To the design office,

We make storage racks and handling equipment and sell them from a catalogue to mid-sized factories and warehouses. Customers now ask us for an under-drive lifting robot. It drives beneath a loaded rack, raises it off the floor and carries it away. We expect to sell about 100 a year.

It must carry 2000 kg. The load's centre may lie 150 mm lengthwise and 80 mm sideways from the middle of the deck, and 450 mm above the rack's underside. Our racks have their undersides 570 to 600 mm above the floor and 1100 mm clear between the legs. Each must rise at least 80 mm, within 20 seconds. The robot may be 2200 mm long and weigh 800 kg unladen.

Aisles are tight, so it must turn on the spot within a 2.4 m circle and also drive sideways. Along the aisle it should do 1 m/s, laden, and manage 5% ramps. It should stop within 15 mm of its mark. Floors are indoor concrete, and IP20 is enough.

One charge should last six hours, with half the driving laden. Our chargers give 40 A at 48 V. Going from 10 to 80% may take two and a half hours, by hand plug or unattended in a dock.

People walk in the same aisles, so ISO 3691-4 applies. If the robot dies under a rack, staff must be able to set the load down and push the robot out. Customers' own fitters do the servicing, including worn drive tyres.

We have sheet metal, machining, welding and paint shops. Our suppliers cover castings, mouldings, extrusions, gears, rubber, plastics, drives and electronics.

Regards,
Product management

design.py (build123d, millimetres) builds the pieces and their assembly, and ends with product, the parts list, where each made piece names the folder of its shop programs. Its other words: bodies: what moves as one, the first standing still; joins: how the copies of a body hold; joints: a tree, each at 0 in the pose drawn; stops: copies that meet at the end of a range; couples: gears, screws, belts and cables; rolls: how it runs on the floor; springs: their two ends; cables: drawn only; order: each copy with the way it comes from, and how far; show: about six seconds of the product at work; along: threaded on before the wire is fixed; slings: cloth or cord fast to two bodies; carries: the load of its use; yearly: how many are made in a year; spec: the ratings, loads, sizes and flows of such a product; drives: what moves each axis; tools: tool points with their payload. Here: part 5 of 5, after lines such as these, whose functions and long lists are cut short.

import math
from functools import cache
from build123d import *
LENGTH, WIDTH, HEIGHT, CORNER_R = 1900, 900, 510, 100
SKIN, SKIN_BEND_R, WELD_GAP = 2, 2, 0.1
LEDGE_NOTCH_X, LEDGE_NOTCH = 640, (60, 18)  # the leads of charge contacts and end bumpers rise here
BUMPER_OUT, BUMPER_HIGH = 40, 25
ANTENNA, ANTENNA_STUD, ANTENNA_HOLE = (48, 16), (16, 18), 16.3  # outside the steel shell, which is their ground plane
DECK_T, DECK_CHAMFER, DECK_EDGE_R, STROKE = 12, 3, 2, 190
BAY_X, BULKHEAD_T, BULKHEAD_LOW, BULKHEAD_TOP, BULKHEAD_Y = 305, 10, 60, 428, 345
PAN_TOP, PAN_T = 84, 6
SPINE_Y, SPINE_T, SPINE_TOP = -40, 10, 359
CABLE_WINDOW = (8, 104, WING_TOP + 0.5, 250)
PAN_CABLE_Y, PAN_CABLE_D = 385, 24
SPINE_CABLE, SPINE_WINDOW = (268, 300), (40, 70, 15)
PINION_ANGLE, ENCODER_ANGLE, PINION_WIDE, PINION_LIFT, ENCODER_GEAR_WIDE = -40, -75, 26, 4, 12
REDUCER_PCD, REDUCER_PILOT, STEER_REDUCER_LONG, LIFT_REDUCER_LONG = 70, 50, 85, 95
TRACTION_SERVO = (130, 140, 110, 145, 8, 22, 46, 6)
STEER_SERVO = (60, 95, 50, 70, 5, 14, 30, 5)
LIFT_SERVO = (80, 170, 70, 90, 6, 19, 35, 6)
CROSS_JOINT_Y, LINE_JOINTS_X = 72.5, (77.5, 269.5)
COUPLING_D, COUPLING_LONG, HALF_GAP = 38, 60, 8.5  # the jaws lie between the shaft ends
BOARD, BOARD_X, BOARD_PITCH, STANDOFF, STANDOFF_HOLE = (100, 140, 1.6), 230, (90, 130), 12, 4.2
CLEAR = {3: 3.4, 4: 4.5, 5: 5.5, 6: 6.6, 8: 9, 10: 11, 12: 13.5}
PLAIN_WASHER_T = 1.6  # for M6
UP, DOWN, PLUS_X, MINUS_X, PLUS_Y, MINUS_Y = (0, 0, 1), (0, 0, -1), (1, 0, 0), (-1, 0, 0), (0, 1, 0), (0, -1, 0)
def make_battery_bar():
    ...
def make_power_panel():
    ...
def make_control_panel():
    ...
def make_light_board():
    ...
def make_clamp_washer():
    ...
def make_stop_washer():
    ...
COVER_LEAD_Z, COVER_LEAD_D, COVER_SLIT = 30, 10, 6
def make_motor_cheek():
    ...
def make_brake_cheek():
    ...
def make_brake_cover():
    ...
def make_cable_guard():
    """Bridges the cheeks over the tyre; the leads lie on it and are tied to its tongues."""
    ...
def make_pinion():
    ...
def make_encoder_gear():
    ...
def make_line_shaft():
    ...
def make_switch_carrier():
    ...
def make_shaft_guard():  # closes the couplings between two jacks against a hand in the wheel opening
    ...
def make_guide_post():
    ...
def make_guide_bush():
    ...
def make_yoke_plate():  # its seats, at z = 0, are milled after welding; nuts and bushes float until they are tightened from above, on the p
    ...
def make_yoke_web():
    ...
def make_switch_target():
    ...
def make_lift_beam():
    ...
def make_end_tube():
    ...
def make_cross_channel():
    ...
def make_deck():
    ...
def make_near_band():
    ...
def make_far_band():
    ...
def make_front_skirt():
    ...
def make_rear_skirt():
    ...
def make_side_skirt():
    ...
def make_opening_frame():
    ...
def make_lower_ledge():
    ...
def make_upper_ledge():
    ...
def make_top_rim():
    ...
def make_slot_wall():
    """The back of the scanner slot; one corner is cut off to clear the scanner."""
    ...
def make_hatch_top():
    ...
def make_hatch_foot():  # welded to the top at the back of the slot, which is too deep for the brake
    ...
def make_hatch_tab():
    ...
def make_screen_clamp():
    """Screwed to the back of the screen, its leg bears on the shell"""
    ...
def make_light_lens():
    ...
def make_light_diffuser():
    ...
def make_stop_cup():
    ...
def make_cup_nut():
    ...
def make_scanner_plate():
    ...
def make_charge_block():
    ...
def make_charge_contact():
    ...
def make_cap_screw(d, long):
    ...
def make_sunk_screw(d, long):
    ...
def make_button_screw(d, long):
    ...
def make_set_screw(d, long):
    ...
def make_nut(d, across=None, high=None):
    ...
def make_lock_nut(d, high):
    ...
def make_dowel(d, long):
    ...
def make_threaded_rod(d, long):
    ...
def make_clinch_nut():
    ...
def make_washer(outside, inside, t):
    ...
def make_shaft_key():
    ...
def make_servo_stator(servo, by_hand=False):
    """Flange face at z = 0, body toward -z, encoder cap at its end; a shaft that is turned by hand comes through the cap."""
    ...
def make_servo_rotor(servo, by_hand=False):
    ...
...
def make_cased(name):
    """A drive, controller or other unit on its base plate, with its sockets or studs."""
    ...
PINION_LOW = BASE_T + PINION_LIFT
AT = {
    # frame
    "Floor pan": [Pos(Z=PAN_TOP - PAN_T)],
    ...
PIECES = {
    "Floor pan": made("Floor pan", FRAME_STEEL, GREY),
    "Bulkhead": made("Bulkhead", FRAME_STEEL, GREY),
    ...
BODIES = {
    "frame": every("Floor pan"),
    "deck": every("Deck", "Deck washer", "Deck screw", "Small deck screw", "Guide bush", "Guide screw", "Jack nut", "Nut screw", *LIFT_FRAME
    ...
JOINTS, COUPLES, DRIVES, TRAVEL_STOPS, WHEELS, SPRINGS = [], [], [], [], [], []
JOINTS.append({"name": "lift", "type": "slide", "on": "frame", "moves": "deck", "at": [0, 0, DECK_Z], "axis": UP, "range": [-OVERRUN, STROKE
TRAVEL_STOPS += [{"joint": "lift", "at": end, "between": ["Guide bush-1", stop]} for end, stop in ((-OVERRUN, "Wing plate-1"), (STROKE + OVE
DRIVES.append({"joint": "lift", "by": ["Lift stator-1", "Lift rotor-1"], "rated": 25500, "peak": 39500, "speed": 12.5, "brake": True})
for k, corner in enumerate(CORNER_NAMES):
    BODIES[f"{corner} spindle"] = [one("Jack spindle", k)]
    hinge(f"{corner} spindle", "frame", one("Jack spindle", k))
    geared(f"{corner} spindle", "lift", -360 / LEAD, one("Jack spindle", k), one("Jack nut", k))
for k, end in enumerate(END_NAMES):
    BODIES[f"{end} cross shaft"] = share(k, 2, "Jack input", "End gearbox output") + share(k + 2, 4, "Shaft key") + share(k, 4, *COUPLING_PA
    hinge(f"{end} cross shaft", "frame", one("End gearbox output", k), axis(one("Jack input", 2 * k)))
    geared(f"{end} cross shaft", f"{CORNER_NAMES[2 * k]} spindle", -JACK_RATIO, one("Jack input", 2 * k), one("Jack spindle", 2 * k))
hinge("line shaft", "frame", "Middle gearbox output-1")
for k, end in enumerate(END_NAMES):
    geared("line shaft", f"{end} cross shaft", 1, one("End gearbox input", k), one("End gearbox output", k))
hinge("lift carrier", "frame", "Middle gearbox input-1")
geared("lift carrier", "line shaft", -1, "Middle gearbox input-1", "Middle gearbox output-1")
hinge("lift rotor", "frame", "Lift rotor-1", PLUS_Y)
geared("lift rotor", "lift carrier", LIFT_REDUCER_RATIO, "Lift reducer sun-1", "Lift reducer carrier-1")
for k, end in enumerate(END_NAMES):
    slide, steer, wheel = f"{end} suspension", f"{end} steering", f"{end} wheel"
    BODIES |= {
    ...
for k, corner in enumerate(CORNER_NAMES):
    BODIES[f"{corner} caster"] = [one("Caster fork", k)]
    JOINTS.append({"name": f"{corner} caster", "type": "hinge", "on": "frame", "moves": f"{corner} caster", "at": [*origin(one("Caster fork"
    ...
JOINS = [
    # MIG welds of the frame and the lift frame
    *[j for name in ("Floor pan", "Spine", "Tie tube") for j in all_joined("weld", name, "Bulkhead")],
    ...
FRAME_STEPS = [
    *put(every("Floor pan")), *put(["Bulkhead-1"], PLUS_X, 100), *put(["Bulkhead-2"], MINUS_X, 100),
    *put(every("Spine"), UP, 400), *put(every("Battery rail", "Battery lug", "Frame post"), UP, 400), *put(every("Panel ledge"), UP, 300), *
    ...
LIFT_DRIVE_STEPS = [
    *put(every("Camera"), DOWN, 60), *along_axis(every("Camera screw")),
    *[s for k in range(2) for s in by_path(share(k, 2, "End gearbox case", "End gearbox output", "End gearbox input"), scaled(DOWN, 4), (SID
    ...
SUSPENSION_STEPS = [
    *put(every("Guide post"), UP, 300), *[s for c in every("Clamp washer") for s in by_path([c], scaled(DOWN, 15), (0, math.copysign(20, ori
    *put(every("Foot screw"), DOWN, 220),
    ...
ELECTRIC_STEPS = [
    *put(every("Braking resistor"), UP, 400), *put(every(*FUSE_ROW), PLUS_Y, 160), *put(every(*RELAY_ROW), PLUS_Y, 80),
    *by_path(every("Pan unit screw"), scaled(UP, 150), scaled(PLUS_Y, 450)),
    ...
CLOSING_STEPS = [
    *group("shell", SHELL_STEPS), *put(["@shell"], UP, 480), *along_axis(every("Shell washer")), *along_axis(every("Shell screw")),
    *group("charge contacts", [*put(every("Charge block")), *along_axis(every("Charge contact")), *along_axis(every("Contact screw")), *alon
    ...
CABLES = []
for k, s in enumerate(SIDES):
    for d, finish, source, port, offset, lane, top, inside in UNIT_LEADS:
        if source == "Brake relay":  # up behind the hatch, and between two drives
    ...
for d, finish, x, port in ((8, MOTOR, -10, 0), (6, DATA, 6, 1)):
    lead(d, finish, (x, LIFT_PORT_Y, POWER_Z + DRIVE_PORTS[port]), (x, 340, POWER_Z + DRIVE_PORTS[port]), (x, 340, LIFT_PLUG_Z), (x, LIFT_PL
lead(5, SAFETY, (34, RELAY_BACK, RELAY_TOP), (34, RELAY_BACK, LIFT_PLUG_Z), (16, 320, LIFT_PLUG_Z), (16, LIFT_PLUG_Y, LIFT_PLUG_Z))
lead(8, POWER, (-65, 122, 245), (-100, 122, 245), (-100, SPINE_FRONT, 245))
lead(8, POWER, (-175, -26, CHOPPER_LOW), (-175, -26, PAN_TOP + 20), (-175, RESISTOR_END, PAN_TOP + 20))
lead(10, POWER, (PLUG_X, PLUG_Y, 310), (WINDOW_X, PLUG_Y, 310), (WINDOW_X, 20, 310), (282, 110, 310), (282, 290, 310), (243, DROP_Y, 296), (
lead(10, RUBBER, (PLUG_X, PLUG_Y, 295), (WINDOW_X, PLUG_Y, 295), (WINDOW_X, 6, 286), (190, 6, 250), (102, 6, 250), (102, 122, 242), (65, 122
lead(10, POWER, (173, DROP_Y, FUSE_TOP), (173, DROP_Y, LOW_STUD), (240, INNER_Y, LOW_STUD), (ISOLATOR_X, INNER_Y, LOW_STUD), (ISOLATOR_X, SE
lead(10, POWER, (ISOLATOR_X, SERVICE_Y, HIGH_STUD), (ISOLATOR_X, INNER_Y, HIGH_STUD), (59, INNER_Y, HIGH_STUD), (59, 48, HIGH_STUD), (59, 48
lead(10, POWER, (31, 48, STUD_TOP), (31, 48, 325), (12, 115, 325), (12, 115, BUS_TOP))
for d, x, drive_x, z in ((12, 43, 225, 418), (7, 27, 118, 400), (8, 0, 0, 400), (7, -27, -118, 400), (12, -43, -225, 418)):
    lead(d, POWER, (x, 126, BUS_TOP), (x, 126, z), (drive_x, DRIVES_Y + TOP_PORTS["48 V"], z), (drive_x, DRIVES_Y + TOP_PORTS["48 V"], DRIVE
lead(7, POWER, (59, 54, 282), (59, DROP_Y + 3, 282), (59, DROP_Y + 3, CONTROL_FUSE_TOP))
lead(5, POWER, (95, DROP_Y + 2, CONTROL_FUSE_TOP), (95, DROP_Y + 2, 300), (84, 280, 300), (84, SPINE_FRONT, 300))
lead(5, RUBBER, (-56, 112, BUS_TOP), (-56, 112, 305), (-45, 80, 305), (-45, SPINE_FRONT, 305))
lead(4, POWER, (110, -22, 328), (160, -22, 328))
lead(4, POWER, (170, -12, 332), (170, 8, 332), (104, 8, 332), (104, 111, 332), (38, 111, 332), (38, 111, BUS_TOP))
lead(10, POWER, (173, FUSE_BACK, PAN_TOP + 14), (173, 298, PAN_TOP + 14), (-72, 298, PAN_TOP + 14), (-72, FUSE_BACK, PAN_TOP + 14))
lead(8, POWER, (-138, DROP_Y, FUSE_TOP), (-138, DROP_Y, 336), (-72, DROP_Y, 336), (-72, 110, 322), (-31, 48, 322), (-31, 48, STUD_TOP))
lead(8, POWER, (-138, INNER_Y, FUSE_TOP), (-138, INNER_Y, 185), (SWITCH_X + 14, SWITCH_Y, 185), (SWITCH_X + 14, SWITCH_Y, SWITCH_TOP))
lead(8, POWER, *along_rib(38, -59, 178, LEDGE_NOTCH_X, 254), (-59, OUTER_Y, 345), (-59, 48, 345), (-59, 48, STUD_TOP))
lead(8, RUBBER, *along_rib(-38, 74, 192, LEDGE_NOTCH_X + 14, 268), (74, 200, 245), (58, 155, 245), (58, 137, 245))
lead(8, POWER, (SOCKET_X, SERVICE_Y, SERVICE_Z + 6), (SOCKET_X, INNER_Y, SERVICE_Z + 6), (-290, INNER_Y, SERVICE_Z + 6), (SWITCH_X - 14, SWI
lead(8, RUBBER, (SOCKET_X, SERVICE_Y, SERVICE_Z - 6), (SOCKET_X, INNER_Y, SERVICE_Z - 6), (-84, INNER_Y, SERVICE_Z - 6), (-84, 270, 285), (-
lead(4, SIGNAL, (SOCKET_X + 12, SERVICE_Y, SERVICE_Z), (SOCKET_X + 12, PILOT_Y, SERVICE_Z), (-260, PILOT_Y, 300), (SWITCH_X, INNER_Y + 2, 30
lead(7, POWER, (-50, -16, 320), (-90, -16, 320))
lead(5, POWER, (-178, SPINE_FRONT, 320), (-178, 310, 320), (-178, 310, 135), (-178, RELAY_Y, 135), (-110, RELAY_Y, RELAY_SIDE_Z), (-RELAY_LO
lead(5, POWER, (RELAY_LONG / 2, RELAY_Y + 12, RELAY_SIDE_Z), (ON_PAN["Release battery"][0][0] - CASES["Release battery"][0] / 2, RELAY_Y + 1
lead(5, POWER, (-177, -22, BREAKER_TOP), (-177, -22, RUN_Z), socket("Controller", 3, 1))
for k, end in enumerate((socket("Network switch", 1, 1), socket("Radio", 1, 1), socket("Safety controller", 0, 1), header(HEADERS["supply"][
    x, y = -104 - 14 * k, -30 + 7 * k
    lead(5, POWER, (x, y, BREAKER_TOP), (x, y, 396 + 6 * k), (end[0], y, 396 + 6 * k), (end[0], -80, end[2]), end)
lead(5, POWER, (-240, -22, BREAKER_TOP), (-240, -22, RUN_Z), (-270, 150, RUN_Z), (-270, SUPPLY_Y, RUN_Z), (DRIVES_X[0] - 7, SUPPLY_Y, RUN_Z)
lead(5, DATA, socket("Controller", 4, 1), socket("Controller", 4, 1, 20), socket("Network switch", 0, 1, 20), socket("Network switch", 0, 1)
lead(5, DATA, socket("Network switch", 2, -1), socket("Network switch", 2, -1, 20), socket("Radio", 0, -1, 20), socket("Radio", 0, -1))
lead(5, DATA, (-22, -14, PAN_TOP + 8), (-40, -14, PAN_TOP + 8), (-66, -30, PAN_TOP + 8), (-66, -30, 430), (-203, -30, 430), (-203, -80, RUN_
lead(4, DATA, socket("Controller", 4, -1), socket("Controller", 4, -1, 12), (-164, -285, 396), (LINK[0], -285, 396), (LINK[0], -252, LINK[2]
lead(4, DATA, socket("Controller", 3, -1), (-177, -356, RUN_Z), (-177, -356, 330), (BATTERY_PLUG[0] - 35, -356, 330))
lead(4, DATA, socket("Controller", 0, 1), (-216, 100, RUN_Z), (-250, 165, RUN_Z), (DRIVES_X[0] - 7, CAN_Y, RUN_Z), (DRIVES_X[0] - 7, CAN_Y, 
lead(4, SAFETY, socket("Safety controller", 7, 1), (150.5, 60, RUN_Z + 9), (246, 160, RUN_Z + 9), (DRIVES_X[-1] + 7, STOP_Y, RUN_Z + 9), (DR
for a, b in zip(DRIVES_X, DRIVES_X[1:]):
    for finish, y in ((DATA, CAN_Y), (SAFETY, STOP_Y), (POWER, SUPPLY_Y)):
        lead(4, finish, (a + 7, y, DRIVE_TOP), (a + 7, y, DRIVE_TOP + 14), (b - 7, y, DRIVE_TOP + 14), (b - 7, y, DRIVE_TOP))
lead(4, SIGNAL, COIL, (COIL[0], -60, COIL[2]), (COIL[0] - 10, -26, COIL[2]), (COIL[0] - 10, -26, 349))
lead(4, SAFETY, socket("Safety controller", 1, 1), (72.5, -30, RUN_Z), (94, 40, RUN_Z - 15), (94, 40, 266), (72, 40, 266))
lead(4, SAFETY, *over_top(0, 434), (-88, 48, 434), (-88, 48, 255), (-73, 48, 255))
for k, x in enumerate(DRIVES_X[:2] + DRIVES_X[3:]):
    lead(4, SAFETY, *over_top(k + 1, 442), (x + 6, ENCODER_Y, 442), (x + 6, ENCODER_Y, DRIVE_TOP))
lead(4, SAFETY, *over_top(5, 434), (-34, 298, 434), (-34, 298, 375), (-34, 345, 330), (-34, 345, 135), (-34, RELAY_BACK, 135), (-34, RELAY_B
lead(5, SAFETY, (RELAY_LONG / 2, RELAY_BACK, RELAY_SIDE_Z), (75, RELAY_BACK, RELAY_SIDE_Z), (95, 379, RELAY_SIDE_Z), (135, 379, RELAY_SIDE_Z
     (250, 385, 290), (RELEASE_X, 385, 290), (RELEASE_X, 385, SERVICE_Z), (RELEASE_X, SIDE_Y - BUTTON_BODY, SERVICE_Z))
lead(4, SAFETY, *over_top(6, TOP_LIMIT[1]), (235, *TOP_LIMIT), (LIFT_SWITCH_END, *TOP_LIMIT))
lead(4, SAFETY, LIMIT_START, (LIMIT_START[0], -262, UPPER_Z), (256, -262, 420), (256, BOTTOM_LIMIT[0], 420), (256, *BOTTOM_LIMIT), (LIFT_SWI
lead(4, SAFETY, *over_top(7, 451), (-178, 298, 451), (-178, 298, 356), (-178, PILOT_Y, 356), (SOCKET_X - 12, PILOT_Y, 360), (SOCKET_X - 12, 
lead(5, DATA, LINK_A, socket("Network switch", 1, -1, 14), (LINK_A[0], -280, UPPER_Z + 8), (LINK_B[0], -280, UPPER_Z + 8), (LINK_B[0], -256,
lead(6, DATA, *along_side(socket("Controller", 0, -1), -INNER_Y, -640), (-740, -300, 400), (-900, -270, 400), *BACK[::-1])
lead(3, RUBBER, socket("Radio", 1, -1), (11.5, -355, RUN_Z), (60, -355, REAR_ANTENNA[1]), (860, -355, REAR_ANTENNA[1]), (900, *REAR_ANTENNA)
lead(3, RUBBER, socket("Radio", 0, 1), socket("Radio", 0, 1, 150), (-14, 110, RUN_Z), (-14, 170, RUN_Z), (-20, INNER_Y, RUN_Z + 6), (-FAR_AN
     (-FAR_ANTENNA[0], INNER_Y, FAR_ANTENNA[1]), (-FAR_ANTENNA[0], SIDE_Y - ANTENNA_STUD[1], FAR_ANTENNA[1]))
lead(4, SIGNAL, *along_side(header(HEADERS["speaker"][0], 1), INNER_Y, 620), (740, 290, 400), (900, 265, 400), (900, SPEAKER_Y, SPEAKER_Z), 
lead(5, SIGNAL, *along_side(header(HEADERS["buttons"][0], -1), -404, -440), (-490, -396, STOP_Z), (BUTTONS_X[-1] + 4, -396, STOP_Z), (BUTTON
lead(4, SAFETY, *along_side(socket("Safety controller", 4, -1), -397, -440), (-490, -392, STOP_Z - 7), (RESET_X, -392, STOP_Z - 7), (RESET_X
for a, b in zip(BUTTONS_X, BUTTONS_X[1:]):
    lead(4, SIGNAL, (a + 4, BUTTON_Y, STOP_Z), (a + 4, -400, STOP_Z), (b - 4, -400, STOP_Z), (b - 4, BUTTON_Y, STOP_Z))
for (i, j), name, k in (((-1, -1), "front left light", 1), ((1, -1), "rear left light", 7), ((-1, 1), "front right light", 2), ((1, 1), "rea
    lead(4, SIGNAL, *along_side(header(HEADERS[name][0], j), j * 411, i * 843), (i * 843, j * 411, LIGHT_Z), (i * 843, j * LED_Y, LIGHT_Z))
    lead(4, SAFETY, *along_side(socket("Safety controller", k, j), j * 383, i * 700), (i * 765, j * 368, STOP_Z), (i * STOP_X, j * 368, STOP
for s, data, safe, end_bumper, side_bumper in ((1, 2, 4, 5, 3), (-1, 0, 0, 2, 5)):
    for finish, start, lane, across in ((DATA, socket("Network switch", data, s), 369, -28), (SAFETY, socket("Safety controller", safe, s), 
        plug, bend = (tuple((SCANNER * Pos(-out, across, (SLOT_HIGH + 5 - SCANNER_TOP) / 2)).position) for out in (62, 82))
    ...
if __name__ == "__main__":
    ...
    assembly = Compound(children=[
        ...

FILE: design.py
        *[p * make_reducer_carrier(PINION_LOW, PINION_LOW + PINION_WIDE - 0.5, True) for p in AT["Steering reducer carrier"]],  # Steering reducer carrier
        *[p * make_reducer_sun(STEER_SERVO, STEER_REDUCER_LONG) for p in AT["Steering reducer sun"]],  # Steering reducer sun
        *[p * make_sunk_screw(6, 25) for p in AT["Steering reducer screw"]],  # Steering reducer screw
        *[p * make_servo_stator(STEER_SERVO) for p in AT["Steering stator"]],  # Steering stator
        *[p * make_servo_rotor(STEER_SERVO) for p in AT["Steering rotor"]],  # Steering rotor
        *[p * make_cap_screw(5, 20) for p in AT["Steering motor screw"]],  # Steering motor screw
        *[p * make_pinion() for p in AT["Pinion"]],  # Pinion
        *[p * make_washer(28, CLEAR[6], 2) for p in AT["Pinion washer"]],  # Pinion washer
        *[p * make_button_screw(6, 16) for p in AT["Pinion screw"]],  # Pinion screw
        *[p * make_encoder_case() for p in AT["Encoder case"]],  # Encoder case
        *[p * make_encoder_shaft() for p in AT["Encoder shaft"]],  # Encoder shaft
        *[p * make_sunk_screw(3, 20) for p in AT["Encoder screw"]],  # Encoder screw
        *[p * make_encoder_gear() for p in AT["Encoder gear"]],  # Encoder gear
        *[p * make_set_screw(4, 6) for p in AT["Encoder set screw"]],  # Encoder set screw
        *[p * make_motor_cheek() for p in AT["Motor cheek"]],  # Motor cheek
        *[p * make_brake_cheek() for p in AT["Brake cheek"]],  # Brake cheek
        *[p * make_dowel(6, 20) for p in AT["Cheek dowel"]],  # Cheek dowel
        *[p * make_cap_screw(8, 55) for p in AT["Cheek screw"]],  # Cheek screw
        *[p * make_cable_guard() for p in AT["Cable guard"]],  # Cable guard
        *[p * make_sunk_screw(4, 10) for p in AT["Cable guard screw"]],  # Cable guard screw
        *[p * make_hub_case() for p in AT["Hub reducer case"]],  # Hub reducer case
        *[p * make_hub_carrier() for p in AT["Hub reducer carrier"]],  # Hub reducer carrier
        *[p * make_hub_sun() for p in AT["Hub reducer sun"]],  # Hub reducer sun
        *[p * make_sunk_screw(8, 35) for p in AT["Hub screw"]],  # Hub screw
        *[p * make_wheel_centre() for p in AT["Wheel centre"]],  # Wheel centre
        *[p * make_wheel_tyre() for p in AT["Wheel tyre"]],  # Wheel tyre
        *[p * make_cap_screw(10, 30) for p in AT["Wheel screw"]],  # Wheel screw
        *[p * make_bearing_inner() for p in AT["Bearing inner ring"]],  # Bearing inner ring
        *[p * make_bearing_outer() for p in AT["Bearing outer ring"]],  # Bearing outer ring
        *[p * make_servo_stator(TRACTION_SERVO) for p in AT["Traction stator"]],  # Traction stator
        *[p * make_servo_rotor(TRACTION_SERVO) for p in AT["Traction rotor"]],  # Traction rotor
        *[p * make_cap_screw(8, 30) for p in AT["Traction motor screw"]],  # Traction motor screw
        *[p * make_brake_body() for p in AT["Brake body"]],  # Brake body
        *[p * make_brake_disc() for p in AT["Brake disc"]],  # Brake disc
        *[p * make_cap_screw(6, 40) for p in AT["Brake screw"]],  # Brake screw
        *[p * make_brake_cover() for p in AT["Brake cover"]],  # Brake cover
        *[p * make_cap_screw(5, 60) for p in AT["Cover screw"]],  # Cover screw
        *[p * make_washer(COVER_LEAD_D, 5, 12) for p in AT["Cover sleeve"]],  # Cover sleeve
        *[p * make_jack_case() for p in AT["Jack case"]],  # Jack case
        *[p * make_jack_screw() for p in AT["Jack spindle"]],  # Jack spindle
        *[p * make_jack_nut() for p in AT["Jack nut"]],  # Jack nut
        *[p * make_jack_input() for p in AT["Jack input"]],  # Jack input
        *[p * make_cap_screw(8, 30) for p in AT["Jack screw"]],  # Jack screw
        *[p * make_end_gearbox_case() for p in AT["End gearbox case"]],  # End gearbox case
        *[p * make_gearbox_through_shaft(CROSS_JOINT_Y - HALF_GAP) for p in AT["End gearbox output"]],  # End gearbox output
        *[p * make_end_gearbox_input() for p in AT["End gearbox input"]],  # End gearbox input
        *[p * make_sunk_screw(8, 30) for p in AT["End gearbox screw"]],  # End gearbox screw
        *[p * make_middle_gearbox_case() for p in AT["Middle gearbox case"]],  # Middle gearbox case
        *[p * make_gearbox_through_shaft(LINE_JOINTS_X[0] - HALF_GAP) for p in AT["Middle gearbox output"]],  # Middle gearbox output
        *[p * make_middle_gearbox_input() for p in AT["Middle gearbox input"]],  # Middle gearbox input
        *[p * make_sunk_screw(8, 20) for p in AT["Middle gearbox screw"]],  # Middle gearbox screw
        *[p * make_reducer_case(LIFT_SERVO, LIFT_REDUCER_LONG, True) for p in AT["Lift reducer case"]],  # Lift reducer case
        *[p * make_reducer_carrier(4, 28, False) for p in AT["Lift reducer carrier"]],  # Lift reducer carrier
        *[p * make_reducer_sun(LIFT_SERVO, LIFT_REDUCER_LONG) for p in AT["Lift reducer sun"]],  # Lift reducer sun
        *[p * make_cap_screw(8, 20) for p in AT["Lift reducer screw"]],  # Lift reducer screw
        *[p * make_servo_stator(LIFT_SERVO, True) for p in AT["Lift stator"]],  # Lift stator
        *[p * make_servo_rotor(LIFT_SERVO, True) for p in AT["Lift rotor"]],  # Lift rotor
        *[p * make_cap_screw(6, 20) for p in AT["Lift motor screw"]],  # Lift motor screw
        *[p * make_line_shaft() for p in AT["Line shaft"]],  # Line shaft
        *[p * make_shaft_key() for p in AT["Shaft key"]],  # Shaft key
        *[p * make_coupling_base() for p in AT["Coupling base"]],  # Coupling base
        *[p * make_coupling_cap() for p in AT["Coupling cap"]],  # Coupling cap
        *[p * make_cap_screw(5, 16) for p in AT["Coupling screw"]],  # Coupling screw
        *[p * make_shaft_guard() for p in AT["Shaft guard"]],  # Shaft guard
        *[p * make_button_screw(5, 10) for p in AT["Guard screw"]],  # Guard screw
        *[p * make_switch_carrier() for p in AT["Switch carrier"]],  # Switch carrier
        *[p * make_cap_screw(5, 12) for p in AT["Carrier screw"]],  # Carrier screw
        *[p * make_proximity_switch() for p in AT["Lift switch"]],  # Lift switch
        *[p * make_nut(12, 17, 4) for p in AT["Lift switch nut"]],  # Lift switch nut
        *[p * make_guide_post() for p in AT["Guide post"]],  # Guide post
        *[p * make_clamp_washer() for p in AT["Clamp washer"]],  # Clamp washer
        *[p * make_cap_screw(12, 35) for p in AT["Foot screw"]],  # Foot screw
        *[p * make_stop_washer() for p in AT["Stop washer"]],  # Stop washer
        *[p * make_sunk_screw(12, 30) for p in AT["Post screw"]],  # Post screw
        *[p * make_guide_bush() for p in AT["Guide bush"]],  # Guide bush
        *[p * make_cap_screw(6, 25) for p in AT["Guide screw"]],  # Guide screw
        *[p * make_yoke_plate() for p in AT["Yoke plate"]],  # Yoke plate
        *[p * make_yoke_web() for p in AT["Yoke web"]],  # Yoke web
        *[p * make_switch_target() for p in AT["Switch target"]],  # Switch target
        *[p * make_lift_beam() for p in AT["Lift beam"]],  # Lift beam

        *[p * make_end_tube() for p in AT["End tube"]],  # End tube
        *[p * make_cross_channel() for p in AT["Cross channel"]],  # Cross channel
        *[p * make_cap_screw(6, 25) for p in AT["Nut screw"]],  # Nut screw
        *[p * make_bellows() for p in AT["Bellows"]],  # Bellows
        *[p * make_deck() for p in AT["Deck"]],  # Deck
        *[p * make_washer(12, 6.4, PLAIN_WASHER_T) for p in AT["Deck washer"]],  # Deck washer
        *[p * make_cap_screw(6, 12) for p in AT["Deck screw"]],  # Deck screw
        *[p * make_cap_screw(5, 12) for p in AT["Small deck screw"]],  # Small deck screw
        *[p * make_near_band() for p in AT["Near band"]],  # Near band
        *[p * make_far_band() for p in AT["Far band"]],  # Far band
        *[p * make_rear_skirt() for p in AT["Rear skirt"]],  # Rear skirt
        *[p * make_front_skirt() for p in AT["Front skirt"]],  # Front skirt
        *[p * make_side_skirt() for p in AT["Side skirt"]],  # Side skirt
        *[p * make_opening_frame() for p in AT["Opening frame"]],  # Opening frame
        *[p * make_lower_ledge() for p in AT["Lower ledge"]],  # Lower ledge
        *[p * make_slot_wall() for p in AT["Slot wall"]],  # Slot wall
        *[p * make_upper_ledge() for p in AT["Upper ledge"]],  # Upper ledge
        *[p * make_top_rim() for p in AT["Top rim"]],  # Top rim
        *[p * make_hatch_top() for p in AT["Hatch top"]],  # Hatch top
        *[p * make_hatch_foot() for p in AT["Hatch foot"]],  # Hatch foot
        *[p * make_hatch_tab() for p in AT["Hatch tab"]],  # Hatch tab
        *[p * make_washer(18, 6.4, PLAIN_WASHER_T) for p in AT["Shell washer"]],  # Shell washer
        *[p * make_cap_screw(6, 12) for p in AT["Shell screw"]],  # Shell screw
        *[p * make_button_screw(5, 8) for p in AT["Hatch screw"]],  # Hatch screw
        *[p * make_end_bumper() for p in AT["End bumper"]],  # End bumper
        *[p * make_side_bumper() for p in AT["Side bumper"]],  # Side bumper
        *[p * make_button_screw(5, 10) for p in AT["Bumper screw"]],  # Bumper screw
        *[p * make_screen() for p in AT["Screen"]],  # Screen
        *[p * make_screen_glass() for p in AT["Screen glass"]],  # Screen glass
        *[p * make_screen_clamp() for p in AT["Screen clamp"]],  # Screen clamp
        *[p * make_cap_screw(4, 10) for p in AT["Screen screw"]],  # Screen screw
        *[p * make_light_lens() for p in AT["Light lens"]],  # Light lens
        *[p * make_light_diffuser() for p in AT["Light diffuser"]],  # Light diffuser
        *[p * make_led_strip() for p in AT["LED strip"]],  # LED strip
        *[p * make_button_screw(4, 12) for p in AT["Light screw"]],  # Light screw
        *[p * make_lock_nut(4, 5) for p in AT["Light nut"]],  # Light nut
        *[p * make_stop_cup() for p in AT["Stop cup"]],  # Stop cup
        *[p * make_cup_nut() for p in AT["Cup nut"]],  # Cup nut
        *[p * make_stop_switch() for p in AT["Stop switch"]],  # Stop switch
        *[p * make_stop_mushroom() for p in AT["Stop mushroom"]],  # Stop mushroom
        *[p * make_nut(22, 27, 5) for p in AT["Stop switch nut"]],  # Stop switch nut
        *[p * make_nut(22, 27, 5) for p in AT["Panel nut"]],  # Panel nut
        *[p * make_push_button() for p in AT["Push button"]],  # Push button
        *[p * make_isolator() for p in AT["Isolator"]],  # Isolator
        *[p * make_button_screw(4, 12) for p in AT["Isolator screw"]],  # Isolator screw
        *[p * make_lock_nut(4, 5) for p in AT["Isolator nut"]],  # Isolator nut
        *[p * make_release_switch() for p in AT["Release switch"]],  # Release switch
        *[p * make_charge_socket() for p in AT["Charge socket"]],  # Charge socket
        *[p * make_nut(40, 48, 6) for p in AT["Socket nut"]],  # Socket nut
        *[p * make_vent_mesh() for p in AT["Vent mesh"]],  # Vent mesh
        *[p * make_antenna() for p in AT["Antenna"]],  # Antenna
        *[p * make_nut(ANTENNA_STUD[0], 22, 5) for p in AT["Antenna nut"]],  # Antenna nut
        *[p * make_speaker() for p in AT["Speaker"]],  # Speaker
        *[p * make_button_screw(4, 12) for p in AT["Speaker screw"]],  # Speaker screw
        *[p * make_lock_nut(4, 5) for p in AT["Speaker nut"]],  # Speaker nut
        *[p * make_scanner() for p in AT["Scanner"]],  # Scanner
        *[p * make_scanner_plate() for p in AT["Scanner plate"]],  # Scanner plate
        *[p * make_button_screw(5, 10) for p in AT["Scanner screw"]],  # Scanner screw
        *[p * make_threaded_rod(6, 80) for p in AT["Scanner stud"]],  # Scanner stud
        *[p * make_nut(6) for p in AT["Ledge nut"]],  # Ledge nut
        *[p * make_nut(6) for p in AT["Levelling nut"]],  # Levelling nut
        *[p * make_nut(6) for p in AT["Scanner nut"]],  # Scanner nut
        *[p * make_charge_block() for p in AT["Charge block"]],  # Charge block
        *[p * make_charge_contact() for p in AT["Charge contact"]],  # Charge contact
        *[p * make_sunk_screw(8, 35) for p in AT["Contact screw"]],  # Contact screw
        *[p * make_lock_nut(8, 9.2) for p in AT["Contact nut"]],  # Contact nut
        *[p * make_button_screw(5, 20) for p in AT["Block screw"]],  # Block screw
        *[p * make_clinch_nut() for p in AT["Clinch nut"]],  # Clinch nut
        *[p * make_battery() for p in AT["Battery"]],  # Battery
        *[p * make_battery_pad() for p in AT["Battery pad"]],  # Battery pad
        *[p * make_edge_trim(*LEDGE_NOTCH, 5, SKIN, True) for p in AT["Ledge trim"]],  # Ledge trim
        *[p * make_grommet(PAN_CABLE_D, PAN_T) for p in AT["Pan grommet"]],  # Pan grommet
        *[p * make_edge_trim(*SPINE_WINDOW, SPINE_T) for p in AT["Spine trim"]],  # Spine trim
        *[p * make_edge_trim(CABLE_WINDOW[1] - CABLE_WINDOW[0], CABLE_WINDOW[3] - CABLE_WINDOW[2], 5, BULKHEAD_T, True) for p in AT["Bulkhead trim"]],  # Bulkhead trim
        *[p * make_battery_bar() for p in AT["Battery bar"]],  # Battery bar
        *[p * make_cap_screw(8, 16) for p in AT["Bar screw"]],  # Bar screw
        *[p * make_camera() for p in AT["Camera"]],  # Camera
        *[p * make_cap_screw(4, 8) for p in AT["Camera screw"]],  # Camera screw
        *[p * make_power_panel() for p in AT["Power panel"]],  # Power panel
        *[p * make_control_panel() for p in AT["Control panel"]],  # Control panel
        *[p * make_button_screw(5, 12) for p in AT["Panel screw"]],  # Panel screw
        *[p * make_cased("Traction drive") for p in AT["Traction drive"]],  # Traction drive
        *[p * make_cased("Steering drive") for p in AT["Steering drive"]],  # Steering drive
        *[p * make_cased("Lift drive") for p in AT["Lift drive"]],  # Lift drive
        *[p * make_cased("Contactor") for p in AT["Contactor"]],  # Contactor
        *[p * make_cased("Socket contactor") for p in AT["Socket contactor"]],  # Socket contactor
        *[p * make_cased("Bus block") for p in AT["Bus block"]],  # Bus block
        *[p * make_cased("Converter") for p in AT["Converter"]],  # Converter
        *[p * make_cased("Branch breaker") for p in AT["Branch breaker"]],  # Branch breaker
        *[p * make_cased("Fuse") for p in AT["Fuse"]],  # Fuse
        *[p * make_cased("Charge fuse") for p in AT["Charge fuse"]],  # Charge fuse
        *[p * make_cased("Control fuse") for p in AT["Control fuse"]],  # Control fuse
        *[p * make_cased("Precharge relay") for p in AT["Precharge relay"]],  # Precharge relay
        *[p * make_cased("Brake relay") for p in AT["Brake relay"]],  # Brake relay
        *[p * make_cased("Release battery") for p in AT["Release battery"]],  # Release battery
        *[p * make_cased("Chopper") for p in AT["Chopper"]],  # Chopper
        *[p * make_cased("Braking resistor") for p in AT["Braking resistor"]],  # Braking resistor
        *[p * make_cased("Controller") for p in AT["Controller"]],  # Controller
        *[p * make_cased("Network switch") for p in AT["Network switch"]],  # Network switch
        *[p * make_cased("Radio") for p in AT["Radio"]],  # Radio
        *[p * make_cased("Safety controller") for p in AT["Safety controller"]],  # Safety controller
        *[p * make_cap_screw(4, 8) for p in AT["Power unit screw"]],  # Power unit screw
        *[p * make_cap_screw(4, 8) for p in AT["Control unit screw"]],  # Control unit screw
        *[p * make_cap_screw(4, 8) for p in AT["Spine unit screw"]],  # Spine unit screw
        *[p * make_cap_screw(4, 8) for p in AT["Pan unit screw"]],  # Pan unit screw
        *[p * make_washer(STANDOFF_HOLE, 3, STANDOFF) for p in AT["Standoff"]],  # Standoff
        *[p * make_light_board() for p in AT["Light board"]],  # Light board
        *[p * make_cap_screw(3, 6) for p in AT["Board screw"]],  # Board screw
    ])

product = {
    "name": "Under-drive lifting mobile robot, 2000 kg",
    "yearly": 100,
    "pieces": PIECES,
    "bodies": BODIES,
    "joins": JOINS,
    "joints": JOINTS,
    "couples": COUPLES,
    "drives": DRIVES,
    "springs": SPRINGS,
    "slings": [["Bellows-1", "frame", "deck"]],
    "stops": TRAVEL_STOPS,
    "cables": CABLES,
    "rolls": {"along": PLUS_X, "wheels": WHEELS},
    "tools": [{"on": "Deck-1", "at": [0, 0, HEIGHT], "payload_kg": 2000}],
    "carries": [{"on": ["Deck-1"], "newtons": 19620}],
    "order": FRAME_STEPS + LIFT_DRIVE_STEPS + SUSPENSION_STEPS + ELECTRIC_STEPS + CLOSING_STEPS,
    "show": [
        {"light": True, "seconds": 0.3},
        {"move": {"roll": -600}, "seconds": 1.2},
        {"move": {"lift": STROKE}, "seconds": 1.5},
        {"move": {"roll": 0}, "seconds": 1.2},
        {"move": {"rear steering": 90, "front steering": 90}, "seconds": 1},
        {"move": {"rear steering": 0, "front steering": 0, "lift": 0}, "seconds": 1.5},
    ],
    "spec": {"size": [LENGTH + 2 * BUMPER_OUT, WIDTH + 2 * BUMPER_OUT, HEIGHT], "grams": 700000, "volts": 48, "run_hours": 6, "ip": 20},
}
